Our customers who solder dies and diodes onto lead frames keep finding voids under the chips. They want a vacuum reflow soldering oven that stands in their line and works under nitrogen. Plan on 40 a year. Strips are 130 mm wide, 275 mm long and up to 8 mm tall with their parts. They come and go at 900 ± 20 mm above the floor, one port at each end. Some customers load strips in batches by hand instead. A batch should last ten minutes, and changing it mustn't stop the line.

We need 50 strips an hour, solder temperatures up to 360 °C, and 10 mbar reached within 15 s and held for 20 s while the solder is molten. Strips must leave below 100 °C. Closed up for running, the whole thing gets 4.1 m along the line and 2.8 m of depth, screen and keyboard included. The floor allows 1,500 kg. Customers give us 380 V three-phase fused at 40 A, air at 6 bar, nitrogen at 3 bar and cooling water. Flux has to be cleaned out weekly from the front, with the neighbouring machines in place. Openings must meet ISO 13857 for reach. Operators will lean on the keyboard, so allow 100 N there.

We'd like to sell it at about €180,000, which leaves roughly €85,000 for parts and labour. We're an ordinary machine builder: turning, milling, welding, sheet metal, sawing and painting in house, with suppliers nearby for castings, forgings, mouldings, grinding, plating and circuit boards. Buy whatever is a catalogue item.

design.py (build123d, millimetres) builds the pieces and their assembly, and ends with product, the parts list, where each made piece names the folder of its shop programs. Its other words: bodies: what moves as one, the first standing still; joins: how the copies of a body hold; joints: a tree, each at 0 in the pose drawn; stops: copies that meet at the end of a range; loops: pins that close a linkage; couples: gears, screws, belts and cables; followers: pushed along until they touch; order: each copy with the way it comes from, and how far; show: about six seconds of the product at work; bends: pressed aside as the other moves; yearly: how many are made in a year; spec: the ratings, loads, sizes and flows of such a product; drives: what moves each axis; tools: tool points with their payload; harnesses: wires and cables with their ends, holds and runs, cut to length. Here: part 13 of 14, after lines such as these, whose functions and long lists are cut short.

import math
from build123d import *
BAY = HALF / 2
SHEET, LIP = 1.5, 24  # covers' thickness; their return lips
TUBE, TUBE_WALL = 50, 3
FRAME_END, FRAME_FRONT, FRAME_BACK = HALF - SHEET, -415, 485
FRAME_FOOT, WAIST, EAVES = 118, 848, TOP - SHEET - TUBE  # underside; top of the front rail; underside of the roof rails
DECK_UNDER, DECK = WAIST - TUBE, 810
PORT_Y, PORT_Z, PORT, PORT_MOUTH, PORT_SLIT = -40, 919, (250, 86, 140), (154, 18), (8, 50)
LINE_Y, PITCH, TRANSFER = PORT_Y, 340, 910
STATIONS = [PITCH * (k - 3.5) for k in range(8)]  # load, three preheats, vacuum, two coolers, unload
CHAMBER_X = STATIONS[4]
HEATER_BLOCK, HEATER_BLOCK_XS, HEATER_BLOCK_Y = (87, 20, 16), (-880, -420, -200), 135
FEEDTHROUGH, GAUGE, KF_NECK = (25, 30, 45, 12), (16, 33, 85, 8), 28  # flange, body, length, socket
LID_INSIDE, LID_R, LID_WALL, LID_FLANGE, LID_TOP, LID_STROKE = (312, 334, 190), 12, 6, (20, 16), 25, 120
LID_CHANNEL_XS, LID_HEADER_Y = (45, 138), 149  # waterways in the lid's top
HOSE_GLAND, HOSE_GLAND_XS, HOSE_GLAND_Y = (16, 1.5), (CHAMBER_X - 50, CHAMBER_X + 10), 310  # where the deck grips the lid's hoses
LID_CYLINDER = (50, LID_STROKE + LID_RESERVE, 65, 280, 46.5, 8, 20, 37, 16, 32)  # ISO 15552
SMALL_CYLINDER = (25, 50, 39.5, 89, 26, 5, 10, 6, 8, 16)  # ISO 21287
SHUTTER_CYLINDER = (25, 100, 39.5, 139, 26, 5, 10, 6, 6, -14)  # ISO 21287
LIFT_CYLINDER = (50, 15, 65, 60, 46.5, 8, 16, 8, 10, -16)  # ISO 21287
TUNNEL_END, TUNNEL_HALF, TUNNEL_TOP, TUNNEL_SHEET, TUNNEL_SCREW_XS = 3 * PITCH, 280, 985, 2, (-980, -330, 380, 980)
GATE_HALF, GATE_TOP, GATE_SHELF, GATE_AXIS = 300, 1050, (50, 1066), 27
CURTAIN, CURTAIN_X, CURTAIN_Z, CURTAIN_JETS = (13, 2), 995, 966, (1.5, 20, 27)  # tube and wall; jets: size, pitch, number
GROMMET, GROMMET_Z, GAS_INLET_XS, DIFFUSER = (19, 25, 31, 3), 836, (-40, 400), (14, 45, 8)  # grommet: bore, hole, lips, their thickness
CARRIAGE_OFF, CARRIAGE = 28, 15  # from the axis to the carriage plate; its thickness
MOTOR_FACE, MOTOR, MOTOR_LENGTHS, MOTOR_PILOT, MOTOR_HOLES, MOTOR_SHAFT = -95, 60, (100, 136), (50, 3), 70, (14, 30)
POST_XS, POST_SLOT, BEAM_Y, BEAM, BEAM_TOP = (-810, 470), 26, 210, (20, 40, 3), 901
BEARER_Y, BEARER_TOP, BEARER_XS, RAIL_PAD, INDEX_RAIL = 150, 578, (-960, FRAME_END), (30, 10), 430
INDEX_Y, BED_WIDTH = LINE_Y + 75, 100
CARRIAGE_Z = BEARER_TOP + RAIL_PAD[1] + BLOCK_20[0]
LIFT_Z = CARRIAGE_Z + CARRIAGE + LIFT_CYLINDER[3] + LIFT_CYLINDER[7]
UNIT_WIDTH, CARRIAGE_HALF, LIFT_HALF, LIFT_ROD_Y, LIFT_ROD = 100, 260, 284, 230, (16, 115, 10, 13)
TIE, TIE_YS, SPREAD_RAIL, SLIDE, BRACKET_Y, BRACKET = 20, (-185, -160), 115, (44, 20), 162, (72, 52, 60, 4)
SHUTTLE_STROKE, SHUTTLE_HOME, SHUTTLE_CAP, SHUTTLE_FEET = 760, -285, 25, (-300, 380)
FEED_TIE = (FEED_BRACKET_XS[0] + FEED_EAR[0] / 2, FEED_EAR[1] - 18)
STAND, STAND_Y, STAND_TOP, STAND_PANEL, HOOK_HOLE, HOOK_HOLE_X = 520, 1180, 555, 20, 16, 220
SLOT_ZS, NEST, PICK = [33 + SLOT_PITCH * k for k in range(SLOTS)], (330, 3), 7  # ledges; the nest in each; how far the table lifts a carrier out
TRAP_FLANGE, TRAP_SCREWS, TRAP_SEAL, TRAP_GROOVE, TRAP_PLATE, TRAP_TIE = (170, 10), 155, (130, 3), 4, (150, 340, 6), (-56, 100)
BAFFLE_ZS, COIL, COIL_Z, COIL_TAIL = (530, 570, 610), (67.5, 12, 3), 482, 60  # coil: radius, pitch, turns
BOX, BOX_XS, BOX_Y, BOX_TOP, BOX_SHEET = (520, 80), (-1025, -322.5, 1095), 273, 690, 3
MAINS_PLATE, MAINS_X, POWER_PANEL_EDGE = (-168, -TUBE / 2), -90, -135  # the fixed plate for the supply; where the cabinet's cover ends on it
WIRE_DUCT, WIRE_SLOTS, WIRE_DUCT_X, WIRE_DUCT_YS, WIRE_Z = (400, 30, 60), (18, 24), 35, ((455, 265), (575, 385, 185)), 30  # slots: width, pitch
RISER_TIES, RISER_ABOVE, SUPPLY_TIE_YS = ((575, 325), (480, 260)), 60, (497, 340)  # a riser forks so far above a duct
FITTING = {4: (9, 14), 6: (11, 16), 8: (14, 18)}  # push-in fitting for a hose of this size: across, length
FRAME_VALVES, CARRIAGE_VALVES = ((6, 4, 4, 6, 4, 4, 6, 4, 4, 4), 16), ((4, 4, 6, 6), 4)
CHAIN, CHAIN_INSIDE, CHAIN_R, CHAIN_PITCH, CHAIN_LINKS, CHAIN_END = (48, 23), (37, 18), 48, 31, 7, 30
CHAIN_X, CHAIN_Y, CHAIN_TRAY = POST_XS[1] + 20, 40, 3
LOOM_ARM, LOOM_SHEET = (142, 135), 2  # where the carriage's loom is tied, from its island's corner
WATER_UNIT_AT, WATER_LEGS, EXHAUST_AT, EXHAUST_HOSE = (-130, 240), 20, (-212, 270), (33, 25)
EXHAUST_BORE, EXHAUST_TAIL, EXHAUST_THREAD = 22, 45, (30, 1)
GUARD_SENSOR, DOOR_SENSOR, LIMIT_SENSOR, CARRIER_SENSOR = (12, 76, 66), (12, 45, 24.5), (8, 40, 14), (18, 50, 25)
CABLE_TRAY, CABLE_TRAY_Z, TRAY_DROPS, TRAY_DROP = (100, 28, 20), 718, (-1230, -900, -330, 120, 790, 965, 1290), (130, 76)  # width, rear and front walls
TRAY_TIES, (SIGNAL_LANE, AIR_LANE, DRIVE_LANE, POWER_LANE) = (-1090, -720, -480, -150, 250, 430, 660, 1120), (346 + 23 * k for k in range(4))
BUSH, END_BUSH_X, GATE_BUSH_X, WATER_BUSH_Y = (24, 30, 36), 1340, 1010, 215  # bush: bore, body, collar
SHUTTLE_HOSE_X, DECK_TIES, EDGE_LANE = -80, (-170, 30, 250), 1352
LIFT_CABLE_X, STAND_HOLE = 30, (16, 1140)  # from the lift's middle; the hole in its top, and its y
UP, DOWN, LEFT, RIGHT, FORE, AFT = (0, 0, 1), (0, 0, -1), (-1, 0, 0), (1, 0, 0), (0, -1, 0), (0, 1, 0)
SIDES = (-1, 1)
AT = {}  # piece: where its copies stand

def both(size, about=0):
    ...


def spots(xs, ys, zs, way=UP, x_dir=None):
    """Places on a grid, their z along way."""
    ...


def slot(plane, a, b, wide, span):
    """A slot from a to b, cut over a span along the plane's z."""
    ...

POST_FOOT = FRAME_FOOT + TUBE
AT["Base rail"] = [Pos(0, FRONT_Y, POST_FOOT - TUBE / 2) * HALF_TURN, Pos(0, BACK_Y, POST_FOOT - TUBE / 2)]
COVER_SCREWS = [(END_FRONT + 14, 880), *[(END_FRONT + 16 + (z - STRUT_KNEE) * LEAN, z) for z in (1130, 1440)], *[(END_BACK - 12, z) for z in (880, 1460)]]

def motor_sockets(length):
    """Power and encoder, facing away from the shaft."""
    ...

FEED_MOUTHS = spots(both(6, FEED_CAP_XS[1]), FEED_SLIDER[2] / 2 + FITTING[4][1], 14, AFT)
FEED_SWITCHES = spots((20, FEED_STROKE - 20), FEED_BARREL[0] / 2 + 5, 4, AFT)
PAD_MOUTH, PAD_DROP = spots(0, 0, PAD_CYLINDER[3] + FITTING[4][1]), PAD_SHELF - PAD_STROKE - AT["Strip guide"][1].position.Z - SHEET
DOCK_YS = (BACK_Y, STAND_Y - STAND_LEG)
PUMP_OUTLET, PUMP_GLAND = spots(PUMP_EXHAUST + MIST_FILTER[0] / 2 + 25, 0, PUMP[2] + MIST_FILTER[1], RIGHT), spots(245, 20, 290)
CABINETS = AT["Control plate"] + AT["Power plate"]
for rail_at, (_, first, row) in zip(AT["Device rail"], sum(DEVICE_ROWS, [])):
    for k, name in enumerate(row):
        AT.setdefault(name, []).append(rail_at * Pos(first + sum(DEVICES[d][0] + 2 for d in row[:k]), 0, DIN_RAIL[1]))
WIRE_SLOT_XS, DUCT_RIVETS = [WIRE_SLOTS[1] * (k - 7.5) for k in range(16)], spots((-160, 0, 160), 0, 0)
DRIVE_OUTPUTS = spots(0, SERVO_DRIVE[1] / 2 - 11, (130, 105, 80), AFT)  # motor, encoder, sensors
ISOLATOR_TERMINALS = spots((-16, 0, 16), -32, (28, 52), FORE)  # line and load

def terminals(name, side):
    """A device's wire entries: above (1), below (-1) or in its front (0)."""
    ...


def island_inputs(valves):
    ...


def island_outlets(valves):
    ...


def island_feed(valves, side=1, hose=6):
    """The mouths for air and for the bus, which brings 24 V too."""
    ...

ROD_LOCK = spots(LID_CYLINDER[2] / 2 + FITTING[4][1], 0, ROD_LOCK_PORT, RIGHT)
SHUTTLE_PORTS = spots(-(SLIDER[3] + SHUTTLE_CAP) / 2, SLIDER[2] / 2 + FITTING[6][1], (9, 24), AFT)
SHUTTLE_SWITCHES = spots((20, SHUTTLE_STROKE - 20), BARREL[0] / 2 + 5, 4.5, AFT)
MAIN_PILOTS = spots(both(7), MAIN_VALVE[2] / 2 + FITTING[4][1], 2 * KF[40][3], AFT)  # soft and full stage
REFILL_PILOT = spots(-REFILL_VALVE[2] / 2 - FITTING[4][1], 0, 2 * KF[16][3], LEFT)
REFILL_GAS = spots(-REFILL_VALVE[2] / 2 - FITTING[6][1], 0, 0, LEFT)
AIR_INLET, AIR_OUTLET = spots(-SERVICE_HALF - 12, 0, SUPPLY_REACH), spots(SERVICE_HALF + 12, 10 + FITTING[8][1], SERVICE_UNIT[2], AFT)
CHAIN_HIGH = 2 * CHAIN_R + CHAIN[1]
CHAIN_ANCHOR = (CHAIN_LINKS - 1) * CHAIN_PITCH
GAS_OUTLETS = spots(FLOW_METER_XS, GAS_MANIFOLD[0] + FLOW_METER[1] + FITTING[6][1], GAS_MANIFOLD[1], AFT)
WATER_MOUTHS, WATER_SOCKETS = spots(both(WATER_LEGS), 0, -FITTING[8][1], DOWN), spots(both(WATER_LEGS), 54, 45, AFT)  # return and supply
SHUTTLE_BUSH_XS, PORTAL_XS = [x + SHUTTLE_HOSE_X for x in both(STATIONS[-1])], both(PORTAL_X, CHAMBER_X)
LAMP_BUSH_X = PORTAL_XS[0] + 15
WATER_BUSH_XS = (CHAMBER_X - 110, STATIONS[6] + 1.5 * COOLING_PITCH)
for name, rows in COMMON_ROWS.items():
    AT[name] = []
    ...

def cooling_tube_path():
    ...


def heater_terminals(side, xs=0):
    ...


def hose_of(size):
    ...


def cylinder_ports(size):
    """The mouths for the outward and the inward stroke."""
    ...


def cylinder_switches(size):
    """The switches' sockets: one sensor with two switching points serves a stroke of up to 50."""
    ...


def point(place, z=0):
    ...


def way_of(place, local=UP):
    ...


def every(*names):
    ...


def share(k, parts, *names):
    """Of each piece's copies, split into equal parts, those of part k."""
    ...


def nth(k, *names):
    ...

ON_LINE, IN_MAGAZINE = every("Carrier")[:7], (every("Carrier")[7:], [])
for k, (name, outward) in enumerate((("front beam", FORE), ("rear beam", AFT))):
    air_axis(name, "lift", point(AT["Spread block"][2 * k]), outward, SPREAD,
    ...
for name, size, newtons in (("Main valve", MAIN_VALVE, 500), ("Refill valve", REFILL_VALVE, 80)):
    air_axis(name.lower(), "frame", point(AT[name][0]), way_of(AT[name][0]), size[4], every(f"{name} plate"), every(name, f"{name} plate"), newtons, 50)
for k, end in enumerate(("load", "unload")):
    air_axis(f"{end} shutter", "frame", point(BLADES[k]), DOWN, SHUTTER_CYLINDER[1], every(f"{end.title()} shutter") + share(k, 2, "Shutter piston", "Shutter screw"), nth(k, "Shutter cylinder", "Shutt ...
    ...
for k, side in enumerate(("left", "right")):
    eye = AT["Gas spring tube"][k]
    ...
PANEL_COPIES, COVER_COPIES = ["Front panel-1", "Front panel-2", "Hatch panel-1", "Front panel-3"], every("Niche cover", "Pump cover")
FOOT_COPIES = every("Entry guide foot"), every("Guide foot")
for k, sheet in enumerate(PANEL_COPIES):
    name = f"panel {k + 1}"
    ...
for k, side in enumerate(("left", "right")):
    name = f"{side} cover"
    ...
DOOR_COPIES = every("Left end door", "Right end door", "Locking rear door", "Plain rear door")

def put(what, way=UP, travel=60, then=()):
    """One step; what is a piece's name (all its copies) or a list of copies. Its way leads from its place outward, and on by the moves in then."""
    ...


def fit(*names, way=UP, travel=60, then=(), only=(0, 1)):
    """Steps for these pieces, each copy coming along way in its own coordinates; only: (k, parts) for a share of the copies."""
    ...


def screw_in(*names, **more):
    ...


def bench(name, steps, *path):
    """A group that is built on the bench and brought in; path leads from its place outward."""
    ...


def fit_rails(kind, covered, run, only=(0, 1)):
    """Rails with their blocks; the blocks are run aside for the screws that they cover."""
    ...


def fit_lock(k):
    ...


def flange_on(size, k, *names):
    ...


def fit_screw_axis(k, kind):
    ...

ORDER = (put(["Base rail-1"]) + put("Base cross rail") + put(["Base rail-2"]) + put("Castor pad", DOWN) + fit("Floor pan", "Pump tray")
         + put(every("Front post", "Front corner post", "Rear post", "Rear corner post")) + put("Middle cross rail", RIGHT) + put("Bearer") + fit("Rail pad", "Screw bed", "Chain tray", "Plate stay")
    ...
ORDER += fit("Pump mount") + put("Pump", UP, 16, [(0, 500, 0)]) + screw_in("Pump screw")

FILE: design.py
# Lid and bridge
ORDER += bench("bridge", put("Lid top") + put("Lid stub") + [step for k in range(1, 6) for step in fit("Channel plug", only=(k, 6))] + fit("Water fitting", only=(1, 2)) + put("Reflector", DOWN)
               + bench("lamps", put(["Lamp rail-1"]) + put("Lamp", RIGHT) + put(["Lamp rail-2"], RIGHT), (0, 0, -60)) + screw_in("Lamp rail screw") + fit("Lid thermocouple")
               + bench("lid bell", put("Lid flange") + put(["Lid wall-1"]) + put(["Lid wall-2"]) + put("Lid rim") + put("Lid top seal"), (0, 0, -LID_STROKE)) + screw_in("Lid top screw")
               + flange_on("Middle", 2, "Lamp feedthrough") + fit("Lid rod", "Floating joint")
               + bench("portals", put("Bridge top") + put("Portal", DOWN) + put("Bridge foot", DOWN) + fit("Lid bush") + fit("Lid cylinder", "Lid piston", way=DOWN, travel=80)
                       + screw_in("Lid bush screw", "Lid cylinder screw") + fit("Floating bush screw"), (0, 0, 650)), (0, 0, 105), (0, -800, 0)) + screw_in("Bridge screw")
# Tunnel, shuttles and beams
for wall, inward in (("Front tunnel wall", AFT), ("Rear tunnel wall", FORE)):
    ORDER += put(wall, UP, 3, [(0, 62 * inward[1], 0), (0, 0, 42), (2600, 0, 0)])
ORDER += put(nth(0, "Gas curtain"), LEFT) + put(nth(1, "Gas curtain"), RIGHT) + fit("Curtain plug", travel=20)
ORDER += (fit("Tunnel end", way=RIGHT, travel=26, then=[(0, 0, 200)]) + screw_in("Tunnel screw") + fit("Wall grommet", travel=20)
          + fit("Shutter cylinder", "Shutter piston", way=DOWN) + screw_in("Shutter cylinder screw")
          + put(every("Load shutter", "Unload shutter"), DOWN, 20) + fit("Shutter guide", way=AFT, travel=20) + screw_in("Shutter guide screw")
          + screw_in("Shutter screw") + put("Beam post", UP, 130))
ORDER += (fit("Shuttle cylinder", "Shuttle slider") + screw_in("Shuttle foot screw") + put("Shuttle arm") + screw_in("Shuttle arm screw")
          + put("Table post") + put("Shuttle table", UP, 90, [(0, -800, 0)]) + screw_in("Table screw") + fit("Table pin"))
for k in range(2):
    ORDER += bench(f"beam {k + 1}", put(nth(k, "Beam")) + fit("Finger plate", only=(k, 2)) + fit("Finger pin", only=(k, 2)), (0, 0, 12), (-2600, 0, 0))
ORDER += fit("Beam screw", travel=70) + put(ON_LINE, UP, 10, [(-2600, 0, 0)])
ORDER += [step for k, s in enumerate(SIDES) for step in put(nth(k, "Lid apron"), UP, 5, [(s * PITCH, 0, 0)])] + screw_in("Lid apron screw")
for k, duct in enumerate(("Left duct", "Right duct")):
    ORDER += bench(duct.lower(), put(duct) + put(nth(k, "Duct flange"), FORE) + put(nth(k, "Duct stay"), RIGHT), (0, 0, 120), (0, -50, 0))
ORDER += screw_in("Duct screw") + fit("Gas inlet", travel=20) + fit("Gas diffuser", travel=30, then=[(0, 0, 150)])
for k, layers in enumerate(zip(every("Tunnel cover", "Cooler cover"), every("Cover board", "Cooler board"), every("Cover box", "Cooler box"), every("Cover grip"))):
    ORDER += bench(f"tunnel cover {k + 1}", [step for copy in layers for step in put([copy])], (0, 0, 30), (0, -800, 0))
for k in range(2):
    only = (k, 2)
    ORDER += bench(f"feeder {k + 1}", put(nth(k, "Feeder bracket")) + fit("Feed cylinder", "Feed slider", only=only) + screw_in("Feed cylinder screw", only=only) + fit("Pad holder", way=AFT, only=only)
                   + screw_in("Pad holder screw", only=only) + fit("Pad cylinder", "Pad piston", only=only), (0, 0, 100), (300 * SIDES[k], 0, 0))
    ORDER += screw_in("Feeder foot screw", only=only)
ORDER += fit("Guard sensor", way=DOWN, travel=80, then=[(0, 0, 250)]) + fit("Door sensor", way=DOWN, travel=80) + put(every("Limit sensor")[:2], DOWN)
# Band, walls and front panels; cams go on from inside once their panel hangs
ORDER += bench("band", put("Band") + put("Band angle", DOWN, 100) + put("Band cap"), (0, 0, 5), (0, -150, 0)) + screw_in("Band screw") + put("Hood buffer")
ORDER += bench("left wall", put(["Side wall-1"]) + put("Control pillar", RIGHT) + fit("Button bezel", "Grey button", "Green button", "Red button") + fit("Stop guard")
               + fit("Stop body", "Stop head", only=(0, 3)) + put(every("Contact block")[:-2], way_of(AT["Contact block"][0])), (-150, 0, 0))
ORDER += bench("right wall", put(["Side wall-2"]) + put("Plain pillar", LEFT), (150, 0, 0)) + screw_in("Side wall screw")
for k, sheet in enumerate(PANEL_COPIES):
    hatch = fit("Hatch stud", way=DOWN) + fit("Hatch") + fit("Hatch nut")
    ORDER += bench(f"panel {k + 1}", put([sheet]) + hatch * (k == 2) + fit("Latch plate", "Latch lever", only=(k, 4)) + fit_lock(k), (0, -150, 0))
ORDER += put("Latch cam", AFT, 5, [(0, 0, -120), (0, 55, 0)]) + put(every("Lock cam")[:4], AFT, 3, [(30, 0, 0), (0, -3, 0), (0, 0, -200), (0, 65, 0)])
# Ends
for k, (side, outward) in enumerate((("Left", LEFT), ("Right", RIGHT))):
    only, inward, away, inside = (k, 2), (RIGHT, LEFT)[k], (300 * outward[0], 0, 0), (-135 * outward[0], 0, 0)
    ORDER += bench(f"{side.lower()} end cover", put(f"{side} end cover") + put(nth(k, "Door threshold", "Door lintel", "Lock jamb"), inward, 100) + put(nth(k, "End pane"), inward, 100), away)
    for n, (y, z) in enumerate(COVER_SCREWS, k * len(COVER_SCREWS)):  # through the doorway
        ORDER += screw_in("End cover screw", only=(n, 2 * len(COVER_SCREWS)), then=[(0, PORT_Y - y, 0), (0, 0, 1200 - z), away])
    ORDER += bench(f"{side.lower()} door", put(f"{side} end door") + put(nth(k, "Port shroud"), outward) + put(nth(k, "Port floor", "Port plate"), outward, 150)
                   + bench(f"{side.lower()} strip guide", put(nth(k, "Strip guide")) + put(FOOT_COPIES[k], DOWN), (0, 0, 1), inside) + screw_in("Guide foot screw", only=only)
                   + put(nth(k, "End door pane"), inward) + fit_lock(6 + k), away)
    ORDER += fit("Pivot pin", "Pivot plunger", travel=130, then=[inside], only=(k, 10)) + put(nth(6 + k, "Lock cam"), inward, 10, [(0, 60, 0), inside])
    niche = put("Niche", inward) + fit("Niche nut", travel=10) + fit("Niche lid", way=RIGHT) + fit("Niche knob") + screw_in("Niche lid screw")
    ORDER += bench(f"{side.lower()} cover", put(COVER_COPIES[k:k + 1]) + niche * (k == 0) + fit_lock(4 + k), away) + put(nth(4 + k, "Lock cam"), inward, 5, [(0, 0, -53), inside, (0, 275, 0), (0, 0, -100)])
# Hood
ORDER += put(every("Hinge fixed leaf", "Hinge moving leaf"), FORE) + screw_in("Hinge rail screw")
ORDER += bench("hood", put("Hood") + put(["Hood rib-1"], LEFT) + put(["Hood rib-2"], RIGHT) + fit("Rib boss") + fit("Hood tube", "Hood back tube", way=DOWN) + fit("Hood mullion", way=DOWN) + fit("Hood pane", way=DOWN)
               + fit("Pane liner", way=DOWN) + fit("Pane clamp", way=DOWN) + screw_in("Pane clamp screw") + put("Hood handle", FORE) + screw_in("Handle screw"), (0, 0, 2), (0, -600, 0))
ORDER += screw_in("Hinge hood screw", then=[(0, 0, -40), (80, 150, 0)])
for k, inward in enumerate((RIGHT, LEFT)):
    ORDER += put(nth(k, "Gas spring tube", "Gas spring rod"), inward, 60, [(0, 400, 0)]) + put(nth(k, "Spring head pivot", "Spring foot pivot"), inward, 80, [(0, 400, 0)])
# Rear and roof
ORDER += bench("sill", put("Sill") + put(every("Stop body")[1:] + every("Stop head")[1:], AFT) + put(every("Contact block")[-2:], FORE)
               + fit("Grid receiver", "Grid sender") + screw_in("Grid screw"), (0, 100, 0))
ORDER += screw_in("Sill screw")
for k, door in reversed(list(enumerate(DOOR_COPIES[2:]))):
    ORDER += bench(f"rear door {k % 4 * 2 + k // 4 + 1}", put([door]) + put(nth(k, "Rear pane"), FORE) + (fit_lock(8 + k) if k < 4 else []), (0, 100, 0))
    ORDER += fit("Pivot pin", "Pivot plunger", then=[(48 if k < 4 else -48, 0, 0), (0, -90, 0)], only=(k + 2, 10)) + (put(nth(8 + k, "Lock cam"), FORE, 70) if k < 4 else [])
ORDER += bench("roof", put("Roof") + put("Exhaust collar") + fit("Tower base", "Yellow lens", "Green lens", "Red lens", "Tower cap") + screw_in("Tower screw"), (0, 0, 100)) + screw_in("Roof screw")
# Console
ORDER += put("Arm base", LEFT) + screw_in("Arm base screw")
for k, link in enumerate(("Lower arm", "Upper arm", "Monitor head")):
    ORDER += put(nth(k, "Friction washer")) + put(link) + put(nth(k, "Pivot spring"), UP, 120) + put(nth(k, "Arm pivot"), UP, 120)
ORDER += (bench("tray", put("Tray hanger") + put("Keyboard tray"), (0, -60, 0)) + fit("Monitor", "Monitor screen") + screw_in("Monitor screw")
          + put(every("Arm cap", "Keyboard", "Mouse pad")) + put("Mouse"))
# Magazine lifts
ORDER += put("Dock link", DOWN) + put(every("Dock screw")[::2], DOWN)
for k in range(2):
    only = (k, 2)
    stand = (put(nth(2 * k, "Stand lower rail")) + put(share(k, 2, "Stand side rail")[::2]) + put(nth(2 * k + 1, "Stand lower rail")) + put(share(k, 2, "Stand leg"))
             + fit("Stand upper rail", only=only) + put(share(k, 2, "Stand side rail")[1::2]) + put(nth(k, "Stand back"), AFT)
             + fit("Foot plate", way=DOWN, only=only) + fit("Levelling foot", way=DOWN, only=only))
    column = (put(nth(k, "Column plate")) + put(share(k, 2, "Column cheek", "Column pad"), FORE) + put(share(k, 2, "Column foot", "Sensor rail"), AFT, 120)
              + put(nth(k, "Stand top"), DOWN) + screw_in("Column screw", only=only) + fit_rails("Magazine", [4], -150, only) + fit_screw_axis(k + 1, "Magazine"))
    guard = bench(f"guard {k + 1}", put(nth(k, "Guard trough")) + put(nth(k, "Guard side"), RIGHT), (0, -200, 0)) + screw_in("Guard screw", only=only)
    ORDER += bench(f"stand {k + 1}", stand + bench(f"column {k + 1}", column, (0, 0, 200)) + screw_in("Stand top screw", only=only) + guard, (0, 600, 0))
    ORDER += bench(f"forks {k + 1}", put(nth(k, "Fork plate")) + fit("Fork", way=FORE, only=only) + screw_in("Fork screw", only=only) + fit("Fork pin", only=only), (0, -20, 0), (0, 0, 400))
    ORDER += screw_in("Magazine block screw", only=only) + screw_in("Housing screw", only=(k + 1, 3))
    ORDER += bench(f"magazine {k + 1}", put(nth(k, "Magazine top")) + fit("Magazine side", way=DOWN, only=only) + screw_in("Magazine top screw", only=only) + put(IN_MAGAZINE[k], UP, PICK, [(0, -350, 0)]) * bool(IN_MAGAZINE[k]), (0, 0, 300))
    ORDER += bench(f"sensor bar {k + 1}", put(nth(k, "Sensor bar")) + put(nth(k, "Sensor shelf"), AFT), (0, 60, 0))
    nuts = [step for n in (2 * k, 2 * k + 1) for step in fit("Stand panel tab", travel=8, then=[(0, STAND_Y - AT["Stand panel tab"][n].position.Y, 0)], only=(n, 4))]
    ORDER += bench(f"stand panel {k + 1}", put(nth(k, "Stand panel")) + nuts + fit("Recessed pull", only=only), (60 * SIDES[k], 0, 0))
ORDER += put(every("Dock screw")[1::2], DOWN) + screw_in("Sensor bar screw") + screw_in("Stand panel screw", then=[(0, 0, -120)])
ORDER += put(every("Limit sensor")[2:] + every("Carrier sensor")[2:], AFT)
for k in range(2):
    ORDER += bench(f"lift hood {k + 1}", put(nth(k, "Lift hood")) + put(nth(k, "Hood flag"), FORE), (0, 0, 300))
ORDER += fit("Lift hood pivot", travel=20)
# Rear panels, once the lifts are wired
ORDER += fit("Isolator plate", "Isolator knob") + fit("Mains gland") + fit("Isolator", "Gland nut", travel=30, then=[(-110, 0, 0), (0, 150, 0)])
for panel, s in zip(("Drive rear panel", "Service rear panel"), SIDES):  # these slide in from the ends, in front of the lifts' guards
    ORDER += put(panel, AFT, 4, [(s * BAY, 0, 0)])
ORDER += bench("control panel", put("Control rear panel") + put(nth(0, "Filter fan"), AFT, 130), (0, 130, 0), (-BAY, 0, 0))
ORDER += put("Supply rear panel", AFT, 60, [(BAY, 0, 0)]) + put(every("Power rear panel", "Pump rear panel"), AFT) + fit("Rear panel screw") + put(every("Filter fan")[1:], AFT, 130)


# ---- Product: hoses and cables; they are pulled in first, and their plugs are wired on in place
STAND_OUT = {"M5": 24, "M8": 30, "push-pull": 34, "M12 power": 46, "M12": 40, "RJ45": 22, "D-sub": 34, "pluggable": 10, "ferrule": 5, "ring": 11, "": 0}  # of a plug, from its socket's mouth
COLOURS, CODED = ("brown", "black", "grey", "white", "yellow", "green", "red", "violet"), {"PE": "green-yellow", "N": "blue", "0V": "blue"}
HARNESSES = []


def breakout(at, along):
    return {"at": list(at), "along": list(along)}


def tie(copy, at, along):
    return {"tie": copy, **breakout(at, along)}


def mount(copy, at, along):
    """A self-adhesive cable mount."""
    return {"by": "glue", "on": copy, **breakout(at, along)}

def plug(copy, by, mouth, **more):
    """An end on a copy; its mouth is given in the piece's coordinates."""
    name, number = copy.rsplit("-", 1)
    place = AT[name][int(number) - 1] * mouth
    return {"on": copy, "by": by, "at": point(place), "out": way_of(place), "row": way_of(place, RIGHT), "fitted_in_place": True, "keyed": "numbered sleeves", **more}


def tail_plug(copy, by, length, **more):
    return plug(copy, by, *spots(0, 0, -length, DOWN), **more)


def ferrules(copy, side, numbers):
    """An end in these terminals of a device; its pins count from 1."""
    ends = [plug(copy, "ferrule", terminals(copy.rsplit("-", 1)[0], side)[k]) for k in numbers]
    return {**ends[0], "at": [round(sum(v) / len(v), 2) for v in zip(*(end["at"] for end in ends))], "pins": {str(k): end["at"] for k, end in enumerate(ends, 1)}}


def hose(d, kind="PU"):
    return {"kind": f"{kind} hose {d}x{2.5 if d == 4 else d - 2}", "d": d}


def cable(kind, d, nets, amps, first=range(1, 12), second=range(1, 12)):
    """first and second: the pins of its cores at its two ends."""
    return {"kind": f"{len(nets)}x{kind}", "d": d, "cores": [[net, str(a), str(b), CODED.get(net, colour), amps * (net != "PE")] for net, a, b, colour in zip(nets, first, second, COLOURS)]}


def sensor_lead(name, points=1, first=(1, 3, 4, 2)):
    return cable("0.14 flex cable", 3.4, ["+24V", "0V", name, f"{name} 2"][:2 + points], 0.03, first, (1, 3, 4, 2))


def couple_lead(name, first, second):
    return cable("0.22 PTFE type K thermocouple flex cable", 2.5, [f"{name}+", f"{name}-"], 0, first, second)


BUS, PATCH = cable("0.34 bus and power chain cable", 5.6, ["TX+", "RX+", "TX-", "RX-"], 0.3), {"kind": "slim Cat6 patch cable", "d": 3.6}


class Harness:
    """A tree of runs, with the wires, cables and hoses that find their way through it."""

    def __init__(self, name, after):
        self.nodes, self.listing = {}, {"name": name, "after": after, "ends": {}, "holds": {}, "runs": [], "wires": [], "cables": []}
        HARNESSES.append(self.listing)

    def add(self, node, name=None):
        """Gives the name of an end or a hold, new or known."""
        if isinstance(node, str):
            return node
        name = name or f"hold {len(self.listing['holds']) + 1}"
        self.nodes[name] = node
        self.listing["ends" if "out" in node or node.get("by") == "strip" else "holds"][name] = {key: node[key] for key in (("board", "ref", "out") if "board" in node else node)}
        return name

    def mouth(self, name, toward):
        """Where a run leaves an end or a hold, and which way."""
        node = self.nodes[name]
        at, way = Vector(node["at"]), Vector(node.get("out") or node["along"]).normalized()
        if "out" in node:
            return at + way * next(far for kind, far in STAND_OUT.items() if node["by"].startswith(kind)), way
        return at, way * math.copysign(1, way.dot(Vector(toward) - at))

    def lead(self, start, *way, slack=0, **more):
        """A run through ends, holds and points; each free length is that of a fair curve through its points, or, if dressed, of straight lines with rounded corners."""
        via, points = [self.add(start)], []
        for step in way:
            if isinstance(step, (tuple, list)):
                points.append(list(step))
                continue
            first, last = via[-1], self.add(step)
            row = [self.nodes[first]["at"], *points, self.nodes[last]["at"]]
            (a, out), (b, back) = self.mouth(first, row[1]), self.mouth(last, row[-2])
            path = [a, *map(Vector, points), b]
            length = sum((q - p).length for p, q in zip(path, path[1:])) - 2 * len(points) if more.get("dressed") else Edge.make_spline(path, [out, -back], scale=False).length
            via, points = via + [math.ceil(length + slack - 0.01), *points, last], []
        self.listing["runs"].append({"via": via, **more})
        return via[-1]

    def link(self, name, kind, source, load, first=None, last=None, near=(), far=(), slack=0):
        """A hose or cable that joins the trunk at the hold first and leaves it at the hold last; an end that is known has its run already."""
        ends = self.add(source, f"{name} feed"), self.add(load, name)
        if first:
            self.lead(ends[0], *near, first, slack=slack)
        if not isinstance(load, str):
            self.lead(last or ends[0], *far, ends[1], slack=slack)
        self.listing["cables"].append({**kind, "from": ends[0], "to": ends[1]})
        return ends[1]

    def wire(self, net, a, b, size, amps, colour="black"):
        self.listing["wires"].append([net, *(f"{end}.{pin}" for end, pin in (a, b)), f"{size} {CODED.get(net, colour)}", amps])

    def lane(self, start, y, xs, d, *points):
        """On along a lane of the cable tray, tied at these x; gives the ties by their x."""
        ties = {x: self.add(tie("Cable tray-1", (x, y, CABLE_TRAY_Z + SHEET + d / 2), RIGHT)) for x in xs}
        if way := [start, *points] * bool(start) + list(ties.values()) * bool(start or xs[1:]):
            self.lead(*way, cover="ties")
        return ties


def single(name, after, kind, source, load, *way, slack=0):
    Harness(name, after).link(name.lower(), kind, source, load, far=way, slack=slack)


# Air, 6 bar, and gas
class AirLoom(Harness):
    """The hoses and sensor leads of a valve island, gathered in front of it."""

    def __init__(self, name, after, island, valves, gather):
        super().__init__(name, after)
        self.outlets = (plug(island, "fitting", mouth) for mouth in island_outlets(valves))
        self.inputs = (plug(island, "M8 4", mouth) for mouth in island_inputs(valves))
        self.gather = self.add(gather, "gather")

    def pipe(self, name, last, copy, mouths, d, **more):
        for k, mouth in enumerate(mouths):
            self.link(f"{name} {'AB'[k]}", hose(d), next(self.outlets), plug(copy, "fitting", mouth), self.gather, last, **more)

    def sense(self, name, last, load, points=1, **more):
        self.link(name, sensor_lead(name, points), next(self.inputs), load, self.gather, last, **more)

    def cylinder(self, name, last, copy, size, **more):
        self.pipe(name, last, copy, cylinder_ports(size), hose_of(size), **more)
        for k, mouth in enumerate(cylinder_switches(size), 1):
            self.sense(f"{name} switch {k}", last, plug(copy, "M5 4", mouth), 2 // len(cylinder_switches(size)), **more)

    def line_end(self, k, name, shutter_from, shuttle_from):
        """Shuttle, carrier sensor, shutter and strip feeder at one end of the line; gives the fork over the deck and the hold on the feeder."""
        x, gate, shuttle, eye = SHUTTLE_BUSH_XS[k], SIDES[k] * GATE_BUSH_X, f"Shuttle cylinder-{k + 1}", AT["Carrier sensor"][k].position
        bush = self.lead(shuttle_from, (x - 6 * SIDES[k], AIR_LANE, DECK_UNDER - 18), breakout((x, AIR_LANE, DECK + 8), UP))
        front = self.lead(bush, (x, AIR_LANE - 40, DECK + 45), *[tie("Deck-1", (x, y, DECK + 7), FORE) for y in DECK_TIES[::-1]])
        self.pipe(f"{name} shuttle", front, shuttle, SHUTTLE_PORTS, 6)
        self.sense(f"{name} shuttle in", front, plug(shuttle, "M5 4", SHUTTLE_SWITCHES[0]), far=[(x + 10, SHUTTLE_HOME + 32, DECK + 5)])
        self.sense(f"{name} shuttle out", bush, plug(shuttle, "M5 4", SHUTTLE_SWITCHES[1]), far=[(x, AIR_LANE + 25, DECK + 32), (x + 10, AIR_LANE + 75, DECK + 10)])
        self.sense(f"{name} carrier", shuttle_from, tail_plug(f"Carrier sensor-{k + 1}", "M8 4", CARRIER_SENSOR[1]), far=[(SIDES[k] * 1160, 330, 755), (eye.X, eye.Y + 35, 712)])
        over_deck = self.lead(shutter_from, (gate, AIR_LANE - 3, DECK_UNDER - 10), breakout((gate, AIR_LANE - 6, DECK + 30), (0, -0.3, 1)), cover="ties")
        fork = self.lead(over_deck, (gate, AIR_LANE - 65, 915), mount(f"Tunnel end-{k + 1}", (gate + 2 * SIDES[k], LINE_Y + GATE_HALF - 2, TUNNEL_TOP + 22), UP),
                         (gate + 2 * SIDES[k], LINE_Y + GATE_HALF - 15, 1090), breakout((gate + 20 * SIDES[k], 160, 1140), FORE), cover="ties")
        self.cylinder(f"{name} shutter", fork, f"Shutter cylinder-{k + 1}", SHUTTER_CYLINDER)
        bracket, feeder_copy = AT["Feeder bracket"][k], f"Feed cylinder-{k + 1}"
        ear = self.lead(fork, tie(f"Feeder bracket-{k + 1}", point(bracket * Pos(FEED_TIE[0], 5.5, FEED_TIE[1])), RIGHT), cover="ties")
        self.pipe(f"{name} feeder", ear, feeder_copy, FEED_MOUTHS, 4)
        for n, mouth in enumerate(FEED_SWITCHES, 1):
            self.sense(f"{name} feeder switch {n}", ear, plug(feeder_copy, "M5 4", mouth))
        return over_deck, ear


PLATES_DOWN, WALLS_UP, INSIDE, CLOSED_UP, LIFTS_DOCKED = every("Cold plate screw")[0], "Wall grommet-1", "Limit sensor-1", "Filter fan-2", "Limit sensor-6"  # the steps after which the harnesses are laid
single("Air supply", "Valve island-1", hose(8), plug("Service unit-1", "fitting", *AIR_OUTLET), plug("Valve island-1", "fitting", island_feed(FRAME_VALVES, -1, 8)[0]))
AIR = AirLoom("Air and gas", INSIDE, "Valve island-1", FRAME_VALVES, breakout((TRAY_DROPS[5], AIR_LANE - 20, 640), (0, 0.3, 1)))
CHAIN_BRANCH = AIR.lead(AIR.gather, (TRAY_DROPS[5] - 25, AIR_LANE, 715), breakout((870, AIR_LANE, 744), LEFT))
AIR_TIES = AIR.lane(CHAIN_BRANCH, AIR_LANE, TRAY_TIES[-2:3:-1], 28)
AIR_TIES |= AIR.lane(AIR_TIES[250], AIR_LANE, TRAY_TIES[3::-1], 20)
UNLOAD_FORKS = AIR.line_end(1, "unload", AIR.gather, AIR.lead(AIR.gather, (TRAY_DROPS[5] + 25, AIR_LANE, 715), breakout((1045, AIR_LANE, 742), (1, 0, 0.2))))
GAS_FORK = AIR.lead(AIR_TIES[430], (PORTAL_XS[1] + 8, AIR_LANE, DECK_UNDER - 20), breakout((PORTAL_XS[1], AIR_LANE - 4, DECK + 40), UP), cover="ties")
LID_FORK = AIR.lead(GAS_FORK, tie("Portal-2", (PORTAL_XS[1], 290, 1020), UP), (PORTAL_XS[1], 285, 1130), tie("Portal-2", (PORTAL_XS[1], 208, 1198), (0, -0.76, 0.65)),
                    breakout((215, 110, 1330), (-0.4, -0.4, 0.8)), cover="ties")
AIR.cylinder("lid", LID_FORK, "Lid cylinder-1", LID_CYLINDER)
AIR.pipe("rod lock", LID_FORK, "Lid cylinder-1", ROD_LOCK, 4)
VALVE_FORK = AIR.lead(AIR_TIES[250], (170, AIR_LANE, 728), breakout((130, AIR_LANE - 5, 695), (-0.2, -0.3, -1)))
REFILL_FORK = AIR.lead(VALVE_FORK, (150, 250, 620), (170, 135, 604), tie("Trap plate-1", point(AT["Trap plate"][0] * Pos(*TRAP_TIE), TRAP_PLATE[2] + 5), FORE), breakout((155, -50, 615), (0, -1, 0.4)))
AIR.pipe("refill valve", REFILL_FORK, "Refill valve-1", REFILL_PILOT, 4, far=[(200, -120, 650)])
AIR.pipe("main valve", VALVE_FORK, "Main valve-1", MAIN_PILOTS, 4)
LOAD_FORKS = AIR.line_end(0, "load", AIR_TIES[-720], AIR_TIES[-1090])
for k, (_, ear) in enumerate((LOAD_FORKS, UNLOAD_FORKS)):
    AIR.pipe(f"pad {k + 1}", ear, f"Pad cylinder-{k + 1}", PAD_MOUTH, 4, far=[point(AT["Pad cylinder"][k] * Pos(-60, 0, 135))])
GAS_LINES = (("preheat gas", plug("Gas inlet-1", "fitting", Pos(0, 0, FITTING[6][1])), GAS_FORK, [(255, 400, 885), (130, 408, 880), (10, 395, 900), (-38, 330, 952)]),
             ("cooling gas", plug("Gas inlet-2", "fitting", Pos(0, 0, FITTING[6][1])), GAS_FORK, []), ("refill gas", plug("Refill valve-1", "fitting", *REFILL_GAS), REFILL_FORK, [(200, -118, 680)]),
             *[(f"curtain {k}", plug(f"Gas inlet-{k + 2}", "fitting", Pos(0, 0, FITTING[6][1])), fork, [(s * (CURTAIN_X + 3), 325, CURTAIN_Z - 20)])
               for k, (s, (fork, _)) in enumerate(zip(SIDES, (LOAD_FORKS, UNLOAD_FORKS)), 1)])
for mouth, (name, load, fork, way) in zip(GAS_OUTLETS, GAS_LINES):
    AIR.link(name, hose(6, "PTFE"), plug("Gas unit-1", "fitting", mouth), load, AIR.gather, fork, [(1160, 320, 565), (1010, 335, 585)], way)
CHAIN_FOOT, CHAIN_HEAD = (AIR.add(tie(copy, point(AT["Drag chain"][0] * Pos(x + CHAIN_END + 5, 0, z)), LEFT)) for copy, x, z in (("Drag chain-1", CHAIN_ANCHOR, 8), ("Chain bracket-1", 0, CHAIN_HIGH - 8)))
AIR.lead(CHAIN_BRANCH, (TRAY_DROPS[4], AIR_LANE, 690), (TRAY_DROPS[4], 250, 515), (TRAY_DROPS[4], 110, 508), CHAIN_FOOT)
AIR.listing["runs"].append({"via": [CHAIN_FOOT, round((CHAIN_LINKS + 1) * CHAIN_PITCH + math.pi * CHAIN_R + 2 * (CHAIN_END + 5)), CHAIN_HEAD], "chain": True})
for name, by, kind, x, source, load in zip(("carriage air", "carriage bus"), ("fitting", "M12 4"), (hose(6), BUS), (560, 590), island_feed(FRAME_VALVES), island_feed(CARRIAGE_VALVES)):
    AIR.link(name, kind, plug("Valve island-1", by, source), plug("Carriage island-1", by, load), AIR.gather, CHAIN_HEAD, far=[(x, CHAIN_Y - 14, 636)])

BEAM_AIR = AirLoom("Carriage air", "Tie screw-8", "Carriage island-1", CARRIAGE_VALVES, tie("Loom arm-1", point(AT["Loom arm"][0] * Pos(*LOOM_ARM), 8), FORE))
TIE_TOP = (LINE_Y + TIE_YS[0], CARRIAGE_Z + CARRIAGE + TIE + 9)
FAR_UNIT = BEAM_AIR.lead(BEAM_AIR.gather, (595, -160, 662), (500, TIE_TOP[0], 672), *[tie("Carriage tie-1", (x, *TIE_TOP), LEFT) for x in (340, 70, -200, -470)], cover="ties")
NEAR_LIFT = BEAM_AIR.lead(BEAM_AIR.gather, (590, -100, 650), (535, -95, 668), mount("Lift plate-2", (POST_XS[1] + UNIT_WIDTH / 2 + 6, -75, LIFT_Z + CARRIAGE / 2), UP), slack=5)
for k, copy in enumerate(every("Spread cylinder"), 1):
    BEAM_AIR.cylinder(f"spread {k}", NEAR_LIFT, copy, SMALL_CYLINDER)
for k, last in enumerate((FAR_UNIT, BEAM_AIR.gather)):
    BEAM_AIR.cylinder(f"lift {k + 1}", last, f"Lift cylinder-{k + 1}", LIFT_CYLINDER, far=[(575, -58, 655)] * k)

# Water, 3 bar 6 l/min, in series: trap, lid, chamber base, cold plates, flow switch. The pump's exhaust leaves by the service opening.
WATER_ENDS = ([plug("Water unit-1", "fitting", WATER_MOUTHS[1])] + [plug("Trap coil-1", "fitting", *spots(s * COIL_TAIL, COIL[0], z, (s, 0, 0))) for s, z in ((1, 0), (-1, COIL[1] * COIL[2]))]
              + [plug(copy, "fitting", Pos(0, 0, FITTING[8][1])) for copy in share(1, 2, "Water fitting")[::-1] + share(0, 2, "Water fitting")]
              + [plug(copy, "fitting", *spots(*cooling_tube_path()[k], DOWN)) for copy in every("Cooling tube") for k in (0, -1)] + [plug("Water unit-1", "fitting", WATER_MOUTHS[0])])
LID_GRIPS = [{"by": copy, **breakout(point(place, 12), UP)} for copy, place in zip(every("Hose gland"), AT["Hose gland"])]  # from these the hoses follow the lid in a bow
LID_BOWS = [[(x, HOSE_GLAND_Y + 15, 980), (port, HOSE_GLAND_Y - 15, 1125)] for x, port in zip(HOSE_GLAND_XS, both(LID_CHANNEL_XS[0], CHAMBER_X))]
WATER_WAYS = ([(1150, 150, 300), mount("Bearer-2", (900, 110, BEARER_TOP - TUBE - 4), LEFT), (740, 100, 490), (650, 55, 483), mount("Chain tray-1", (570, CHAIN_Y, CARRIAGE_Z - CHAIN_HIGH - CHAIN_TRAY - 5), LEFT)],
              [(115, 70, 575), (122, 180, 635), (HOSE_GLAND_XS[1] - 10, HOSE_GLAND_Y - 15, 705), LID_GRIPS[1], *LID_BOWS[1]],
              [*LID_BOWS[0][::-1], LID_GRIPS[0], (HOSE_GLAND_XS[0], HOSE_GLAND_Y, DECK_UNDER - 10), (90, 262, 730), (WATER_BUSH_XS[0], WATER_BUSH_Y, DECK_UNDER - 10),
               (WATER_BUSH_XS[0] - 12, WATER_BUSH_Y + 4, DECK + 32), (10, WATER_BUSH_Y, DECK + 28)],
              [(345, 205, 824), (385, 205, 824), (390, 120, 824)], [(680, 80, 822)],
              [(WATER_BUSH_XS[1], 125, 826), (WATER_BUSH_XS[1], 185, 838), (WATER_BUSH_XS[1], WATER_BUSH_Y, DECK_UNDER), mount("Service plate-1", (1100, BOX_Y - BOX_SHEET - 4, 520), (0.6, 0, -0.8)), (1235, 200, 290)])
for k, way in enumerate(WATER_WAYS):
    single(f"Water {k + 1}", every("Bridge screw")[0] if k in (1, 2) else PLATES_DOWN, hose(8, "PTFE"), *WATER_ENDS[2 * k:2 * k + 2], *way)
single("Exhaust", INSIDE, {"kind": "PVC hose {}x{}".format(*EXHAUST_HOSE), "d": EXHAUST_HOSE[0]}, plug("Pump-1", "fitting", *PUMP_OUTLET), tail_plug("Exhaust connector-1", "fitting", EXHAUST_TAIL),
       (620, 235, 510), (900, 95, 370), (1170, 55, 280))


# Servo axes: motor, brake, encoder, two limit sensors and a lift's slot sensor go to the axis's drive
def wire_axis(loom, k, motor, length, first, fork, sensors):
    """first: the tie toward which the drive's cables leave; sensors: the hold and the points from which each is reached."""
    drive, x = f"Servo drive-{k + 1}", AT["Servo drive"][k].position.X
    gather = loom.add(breakout((x + math.copysign(65, loom.nodes[first]["at"][0] - x), DRIVE_LANE - 3, CABLE_TRAY_Z + 16), RIGHT))
    loom.lead(gather, first, slack=1)
    power = cable("0.75 screened servo cable", 7.5, [f"M{k + 1} {net}" for net in "UVW"] + ["PE"] + [f"M{k + 1} brake", "0V"] * (k > 0), 2.8)
    encoder = cable("0.14 screened encoder cable", 4.5, [f"E{k + 1} {net}" for net in ("5V", "GND", "data+", "data-")], 0.1)
    for name, kind, source, load, a, b in zip(("motor", "encoder"), (power, encoder), ("pluggable 5.08 6", "D-sub 9"), ("M12 power 6", "M12 8"), DRIVE_OUTPUTS, motor_sockets(length)):
        loom.link(f"{name} {k + 1}", kind, plug(drive, source, a), plug(motor, load, b), gather, fork, slack=5)
    inputs = loom.lead(gather, loom.add(plug(drive, "pluggable 3.81 9", DRIVE_OUTPUTS[2]), f"inputs {k + 1}"))
    for n, (copy, size, (last, *way)) in enumerate(zip(share(k, 3, "Limit sensor") + [f"Carrier sensor-{k + 2}"], (LIMIT_SENSOR, LIMIT_SENSOR, CARRIER_SENSOR), sensors)):
        loom.link(copy.lower(), sensor_lead(copy.lower(), first=range(3 * n + 1, 10)), inputs, tail_plug(copy, "M8 4", size[1]), last=last, far=way)


def wire_lift(loom, k, first, last, *down):
    """From the tray down to the bush in the base rail, and along the dock link to the lift."""
    middle, bush = SIDES[k] * STATIONS[-1], AT["Rail bush"][k]
    x, y = middle + LIFT_CABLE_X, STAND_HOLE[1]
    fork = loom.lead(last, *down, point(bush, -TUBE), point(bush, 5), *[tie(f"Dock link-{k + 1}", (middle, at, FRAME_FOOT + 8), AFT) for at in (640, 800)],
                     (middle, DOCK_YS[1], POST_FOOT + 25), breakout((middle, 1060, 290), UP), cover="braid")
    low = loom.lead(fork, (x, y - 10, 460), breakout((x, y, STAND_TOP + 50), UP))
    high = loom.lead(low, breakout((x, y + 10, 850), UP))
    wire_axis(loom, k + 1, f"Magazine motor-{k + 1}", MOTOR_LENGTHS[1], first, fork, ([low], [high], [high]))


LOAD_AXES, UNLOAD_AXIS = Harness("Index and load lift", LIFTS_DOCKED), Harness("Unload lift", LIFTS_DOCKED)
LOAD_TIE, UNLOAD_TIES = LOAD_AXES.lane(None, DRIVE_LANE, TRAY_TIES[:1], 20)[TRAY_TIES[0]], UNLOAD_AXIS.lane(None, DRIVE_LANE, TRAY_TIES[1:], 14)
INDEX_FORK = LOAD_AXES.lead(LOAD_TIE, (-1180, 335, 755), (-1235, 170, 675), (-1250, 65, 610), breakout((-1190, INDEX_Y, 552), RIGHT), cover="braid")
LIMIT_FORK = LOAD_AXES.lead(INDEX_FORK, (-1080, INDEX_Y, 500), breakout((-890, INDEX_Y, 465), RIGHT))
wire_axis(LOAD_AXES, 0, "Index motor-1", MOTOR_LENGTHS[0], LOAD_TIE, INDEX_FORK,
          ([LIMIT_FORK], [LIMIT_FORK, mount("Middle cross rail-1", (-BAY, INDEX_Y, BEARER_TOP - 2 * TUBE - 2), RIGHT), (-480, INDEX_Y, 470)]))
wire_lift(LOAD_AXES, 0, LOAD_TIE, LOAD_TIE, (-1190, 385, 722), (-1235, 366, 620), (-1230, 366, 400), (-1222, 366, 215))
wire_lift(UNLOAD_AXIS, 1, UNLOAD_TIES[-720], UNLOAD_TIES[1120], (1270, DRIVE_LANE, 724), (1335, 380, 620), (1338, 375, 260), (1280, 372, 150))


class Cabinet(Harness):
    """The wires between the devices of a mounting plate: they lie in its ducts, which a riser on one cheek joins; d: the riser's size."""

    def __init__(self, name, after, k, d):
        super().__init__(name, after)
        self.plate, self.side, self.across, self.tapped, self.taken = CABINETS[k], -SIDES[k], BOX[0] / 2 - BOX_SHEET - d / 2, {}, {}
        self.ducts = dict(zip(WIRE_DUCT_YS[k], every("Wiring duct")[2 * k:]))
        self.top, foot = (self.add(tie(every("Control plate", "Power plate")[k], self.spot(self.across, y), UP)) for y in RISER_TIES[k])
        self.feeds = [self.add(breakout(self.spot(self.across, WIRE_DUCT_YS[k][-2] + RISER_ABOVE), UP)), foot]  # where each duct leaves the riser
        self.lead(self.top, *self.feeds, cover="ties")

    def spot(self, toward_riser, y):
        return point(self.plate * Pos(self.side * toward_riser, y, WIRE_Z))

    def tap(self, name, end):
        """An end that is reached through the nearest slot of the nearest duct."""
        self.tapped[self.add(end, name)] = (self.plate.inverse() * Pos(*end["at"])).position
        return name

    def terminal(self, copy, side, k, name=None):
        """The end and the pin at a device's terminal k; wires leave in groups of eight, the cores of a cable under its name."""
        name = name or f"{copy.lower()} {'above' if side > 0 else 'below'} {k // 8 + 1}"
        self.taken[copy, side, k] = name
        group = [n for (_, _, n), end in self.taken.items() if end == name]
        return self.tap(name, ferrules(copy, side, group)), group.index(k) + 1

    def entry(self, copy, side, name=None):
        """The next free terminal on one side of a device."""
        return self.terminal(copy, side, sum(key[:2] == (copy, side) for key in self.taken), name)

    def dress(self):
        jacketed = {lead[end] for lead in self.listing["cables"] for end in ("from", "to")}
        slots, mouth = [x - WIRE_DUCT_X for x in WIRE_SLOT_XS], WIRE_DUCT[0] / 2 - WIRE_DUCT_X
        for last, (y, duct) in zip(self.feeds, self.ducts.items()):
            forks, inside = {}, {}
            for name, at in self.tapped.items():
                if y == min(self.ducts, key=lambda level: abs(level - at.Y)):
                    x = self.side * at.X
                    slot = x if x > mouth else min(slots, key=lambda middle: abs(middle - x))
                    through = min(max(x, slot - 2), slot + 2)
                    wall = y + math.copysign(WIRE_DUCT[1] / 2, at.Y - y)
                    if name in jacketed:
                        branch = [self.spot(through + 2, wall)] * (x <= mouth) + [name], {}
                    else:
                        branch = [self.spot(through, y)] + [self.spot(through, wall)] * (abs(through - x) > 1) + [name], {"dressed": True}
                    forks.setdefault(slot + WIRE_SLOTS[1] if x <= mouth else mouth + 42, []).append(branch)
            for x in sorted(forks, reverse=True):
                if x > min(forks) or forks[x][1:]:
                    last = self.lead(last, breakout(self.spot(x, y), RIGHT), **inside)
                    inside = {"in": duct} if x < mouth else {}
                for way, how in forks[x]:
                    self.lead(last, *way, **how)


# Power: the terminals of each cable that leaves the power plate; those for L, N and PE are bridged
DRIVEN = {"J3": ["HEAT1", "HEAT2", "HEAT3", "HEAT4", "HEAT5", "PUMP"], "J4": ["RED", "GREEN", "YELLOW"], "J5": ["GAS", "WATER"]}  # by the driver board's plugs, after +24VF
FEEDERS = {"mains": ["N", "PE"], "pump": ["U", "V", "W", "PE"], "pump bay fan": ["L", "N", "PE"], "zone 5": ["H5", "N", "PE"], **{f"zone {n}": [f"H{n}", "N", "PE"] for n in (4, 3, 2, 1)},
           "control": ["L", "LD", "N", "PE"], "relays": ["+24VF", *DRIVEN["J3"]], "coil": ["K1", "0V"], "power fan": ["L", "N", "PE"], "earth": ["PE", "PE"]}
POWER_TERMINALS = [(name, net) for name, nets in FEEDERS.items() for net in nets]


def feeder(name):
    return ferrules("Terminal row-2", 0, [k for k, (owner, _) in enumerate(POWER_TERMINALS) if owner == name])


def power_terminal(net):
    return POWER.terminal("Terminal row-2", -1, [pair[1] for pair in POWER_TERMINALS].index(net))


POWER, MAINS, GLAND_PLACE = Cabinet("Power plate", "Isolator-1", 1, 16), Harness("Mains", "Isolator-1"), AT["Mains gland"][0]
MAINS_Y = FRAME_BACK - 90
MAINS.link("mains", cable("10 mains cable", 18.4, ["L1", "L2", "L3", "N", "PE"], 29), {"by": "open", "at": point(GLAND_PLACE, 45), "out": list(FORE)},
           {"by": "strip", **breakout((MAINS_X, MAINS_Y, 470), UP)}, far=[{"by": "Mains gland-1", **breakout(point(GLAND_PLACE, -5), FORE)}, (MAINS_X, MAINS_Y + 25, 225), (MAINS_X, MAINS_Y, 290)])
MAINS_FORK = MAINS.lead("mains", breakout((MAINS_X, MAINS_Y, 500), UP))
MAINS.lead(MAINS_FORK, MAINS.add(plug("Isolator-1", "ferrule", ISOLATOR_TERMINALS[2], pitch=16), "line"))
MAINS.lead(MAINS_FORK, (MAINS_X - 90, MAINS_Y, 600), MAINS.add(feeder("mains"), "terminals"), slack=10)
for k, (net, end, amps) in enumerate((("L1", ("line", 1), 29), ("L2", ("line", 2), 29), ("L3", ("line", 3), 17), ("N", ("terminals", 1), 26), ("PE", ("terminals", 2), 0)), 1):
    MAINS.wire(net, ("mains", k), end, "10 mm2 flex", amps, COLOURS[k - 1])
POWER.feeds.insert(0, POWER.lead(POWER.top, breakout(POWER.spot(POWER.across, WIRE_DUCT_YS[1][0] - RISER_ABOVE), UP)))
POWER.lead(POWER.feeds[0], POWER.add(plug("Isolator-1", "ferrule", ISOLATOR_TERMINALS[3], pitch=16), "load"), cover="sleeve")
for k, phase in enumerate(("L1", "L2", "L3"), 1):
    protected, switched = POWER.entry("Main breaker-1", 1), POWER.entry("Contactor-1", -1)
    for net, a, b in ((f"1{phase}", ("load", k), POWER.entry("Main breaker-1", -1)), (f"2{phase}", protected, POWER.entry("Contactor-1", 1)),
                      (f"3{phase}", switched, POWER.entry("Zone breakers-1", -1))):
        POWER.wire(net, a, b, "10 mm2 flex", (29, 29, 17)[k - 1])
    POWER.wire(f"3{phase}", switched, POWER.entry("Pump starter-1", -1), "2.5 mm2 flex", 2.6)
    POWER.wire("UVW"[k - 1], POWER.entry("Pump starter-1", 1), power_terminal("UVW"[k - 1]), "1.5 mm2 flex", 2.6)
POWER.wire("2L3", protected, POWER.entry("Control breaker-1", -1), "2.5 mm2 flex", 1)
POWER.wire("L", POWER.entry("Control breaker-1", 1), power_terminal("L"), "1.5 mm2 flex", 1)
for zone in (1, 2, 5, 3, 4):  # the lamps share a phase with the drives
    relay, amps = f"Heater relay-{zone}", 9 if zone == 5 else 13
    POWER.wire(f"Z{zone}", POWER.entry("Zone breakers-1", 1), POWER.entry(relay, -1), "4 mm2 flex", amps)
    POWER.wire(f"H{zone}", POWER.entry(relay, 1), power_terminal(f"H{zone}"), "4 mm2 flex", amps)
POWER.wire("LD", POWER.entry("Zone breakers-1", 1), power_terminal("LD"), "2.5 mm2 flex", 5)
COMMON = [power_terminal("+24VF")] + [POWER.entry(copy, -1) for copy in every("Heater relay", "Pump starter")]
for net, copy, a, b in zip(DRIVEN["J3"], every("Heater relay", "Pump starter"), COMMON, COMMON[1:]):
    POWER.wire("+24VF", a, b, "0.5 mm2", 0.15, "red")
    POWER.wire(net, power_terminal(net), POWER.entry(copy, 1), "0.5 mm2", 0.03, "white")
for net, side in zip(FEEDERS["coil"], SIDES):
    POWER.wire(net, power_terminal(net), POWER.entry("Contactor-1", side), "0.5 mm2", 0.3, "white")
POWER.dress()
for k, (name, out, way) in enumerate((("Frame earth", UP, [(-330, 430, 600), (-60, 458, 480)]), ("Deck earth", LEFT, [(-370, 375, 700), (-280, 335, 770), (-150, 312, 780)]))):
    earth, stud = Harness(name, INSIDE), AT["Earth screw"][k]
    earth.lead(earth.add(ferrules("Terminal row-2", 0, [len(POWER_TERMINALS) - 1 - k]), "terminal"), *way,
               earth.add({"on": f"Earth screw-{k + 1}", "by": "ring M6", "at": point(stud, -2), "out": list(out), "row": way_of(stud)}, "lug"))
    earth.wire("PE", ("terminal", 1), ("lug", 1), "10 mm2 flex", 0)


def into_tunnel(x):
    """Up through the deck, and through the tunnel's rear wall."""
    return (x, AIR_LANE, DECK_UNDER - 8), (x, AIR_LANE - 3, DECK + 14), (x, AIR_LANE - 55, DECK + 45), (x, LINE_Y + TUNNEL_HALF, GROMMET_Z)


def up_to_tray(name, side):
    return [(feeder(name)["at"][0], POWER_LANE - 35, 655), (TRAY_DROPS[2] + 55 * side, POWER_LANE, CABLE_TRAY_Z + 10)]


def heater_cable(zone):
    return cable("2.5 silicone cable", 9, FEEDERS[f"zone {zone}"], 13)


FAN_CABLE, FAN_LEAD = cable("0.75 cable", 5.6, FEEDERS["power fan"], 0.1), spots(-62, 30, -60, LEFT)[0]
CONTROL_TERMINALS = ["L", "LD", "N", "PE", "L", "N", "PE"] + ["LD", "N", "PE"] * 2 + ["N", "PE"] + ["+24V", "0V"] * 12
LOAD_END, STATION = Harness("Load end power", WALLS_UP), Harness("Vacuum station power", CLOSED_UP)
LOAD_TIES, STATION_TIES = LOAD_END.lane(None, POWER_LANE, (-480, -720), 15), STATION.lane(None, POWER_LANE, (-150, 250, 430, 660), 18)
LOAD_END.link("control", cable("1.5 cable", 7.8, FEEDERS["control"], 5), feeder("control"), ferrules("Terminal row-1", 0, range(4)), *LOAD_TIES.values(), up_to_tray("control", -1),
              [(-835, 410, 724), (-840, 455, 675), (-790, 420, 645), (-783, 345, 622), *[tie("Control plate-1", point(CABINETS[0] * Pos(BOX_SHEET + 5 - BOX[0] / 2, y, WIRE_Z)), UP) for y in SUPPLY_TIE_YS], (-800, 375, 215)])
for zone, x in enumerate(HEATER_BLOCK_XS, 1):
    name, load = f"zone {zone}", plug(f"Heater block-{zone}", "ferrule", *heater_terminals(1), pitch=7)
    if zone == 1:
        LOAD_END.link(name, heater_cable(zone), feeder(name), load, *LOAD_TIES.values(), up_to_tray(name, -1), into_tunnel(x - 3))
    else:
        single(name.title(), WALLS_UP, heater_cable(zone), feeder(name), load, up_to_tray(name, 0)[0], (TRAY_DROPS[2] + 45 * SIDES[zone - 2], DRIVE_LANE, CABLE_TRAY_Z + 5), *into_tunnel(x - 3))

for name, kind, load, last, way in (
        ("zone 4", heater_cable(4), tail_plug("Power feedthrough-1", "M12 power 3", FEEDTHROUGH[2] + 4), -150, [(-20, POWER_LANE, 728), (70, 412, 726), (105, 385, 660), (90, 250, 605), (90, 70, 600)]),
        ("zone 5", cable("1.5 silicone flex cable", 7.1, FEEDERS["zone 5"], 9), tail_plug("Lamp feedthrough-1", "M12 power 3", FEEDTHROUGH[2] + 4), -150,
         [(-30, 402, 728), (25, 392, 735), (LAMP_BUSH_X, AIR_LANE, DECK_UNDER + 5), tie("Portal-1", (PORTAL_XS[0], 286, 1020), UP), (PORTAL_XS[0], 283, 1130),
          tie("Portal-1", (PORTAL_XS[0], 205, 1196), (0, -0.76, 0.65)), (40, 165, 1300), (70, 160, 1450), (145, 100, 1470)]),
        ("pump", cable("1.5 cable", 7.8, FEEDERS["pump"], 2.6), plug("Pump-1", "lead", *PUMP_GLAND), 660, [(745, 412, 720), (745, 380, 620), (630, 330, 520)]),
        ("pump bay fan", FAN_CABLE, plug("Filter fan-3", "lead", FAN_LEAD), 660, [(745, 416, 720), (740, 424, 668)])):
    STATION.link(name, kind, feeder(name), load, STATION_TIES[-150], STATION_TIES[last], [(-300, POWER_LANE - 25, 680), *up_to_tray(name, 1)[1:]], way)
single("Power fan", CLOSED_UP, FAN_CABLE, feeder("power fan"), plug("Filter fan-2", "lead", FAN_LEAD), (-415, 410, 590), (-400, 426, 370))
single("Control fan", CLOSED_UP, FAN_CABLE, ferrules("Terminal row-1", 0, range(4, 7)), plug("Filter fan-1", "lead", FAN_LEAD), (-860, 415, 190), (-980, 415, 150), (-1080, 420, 240), slack=60)  # slack to set the panel down
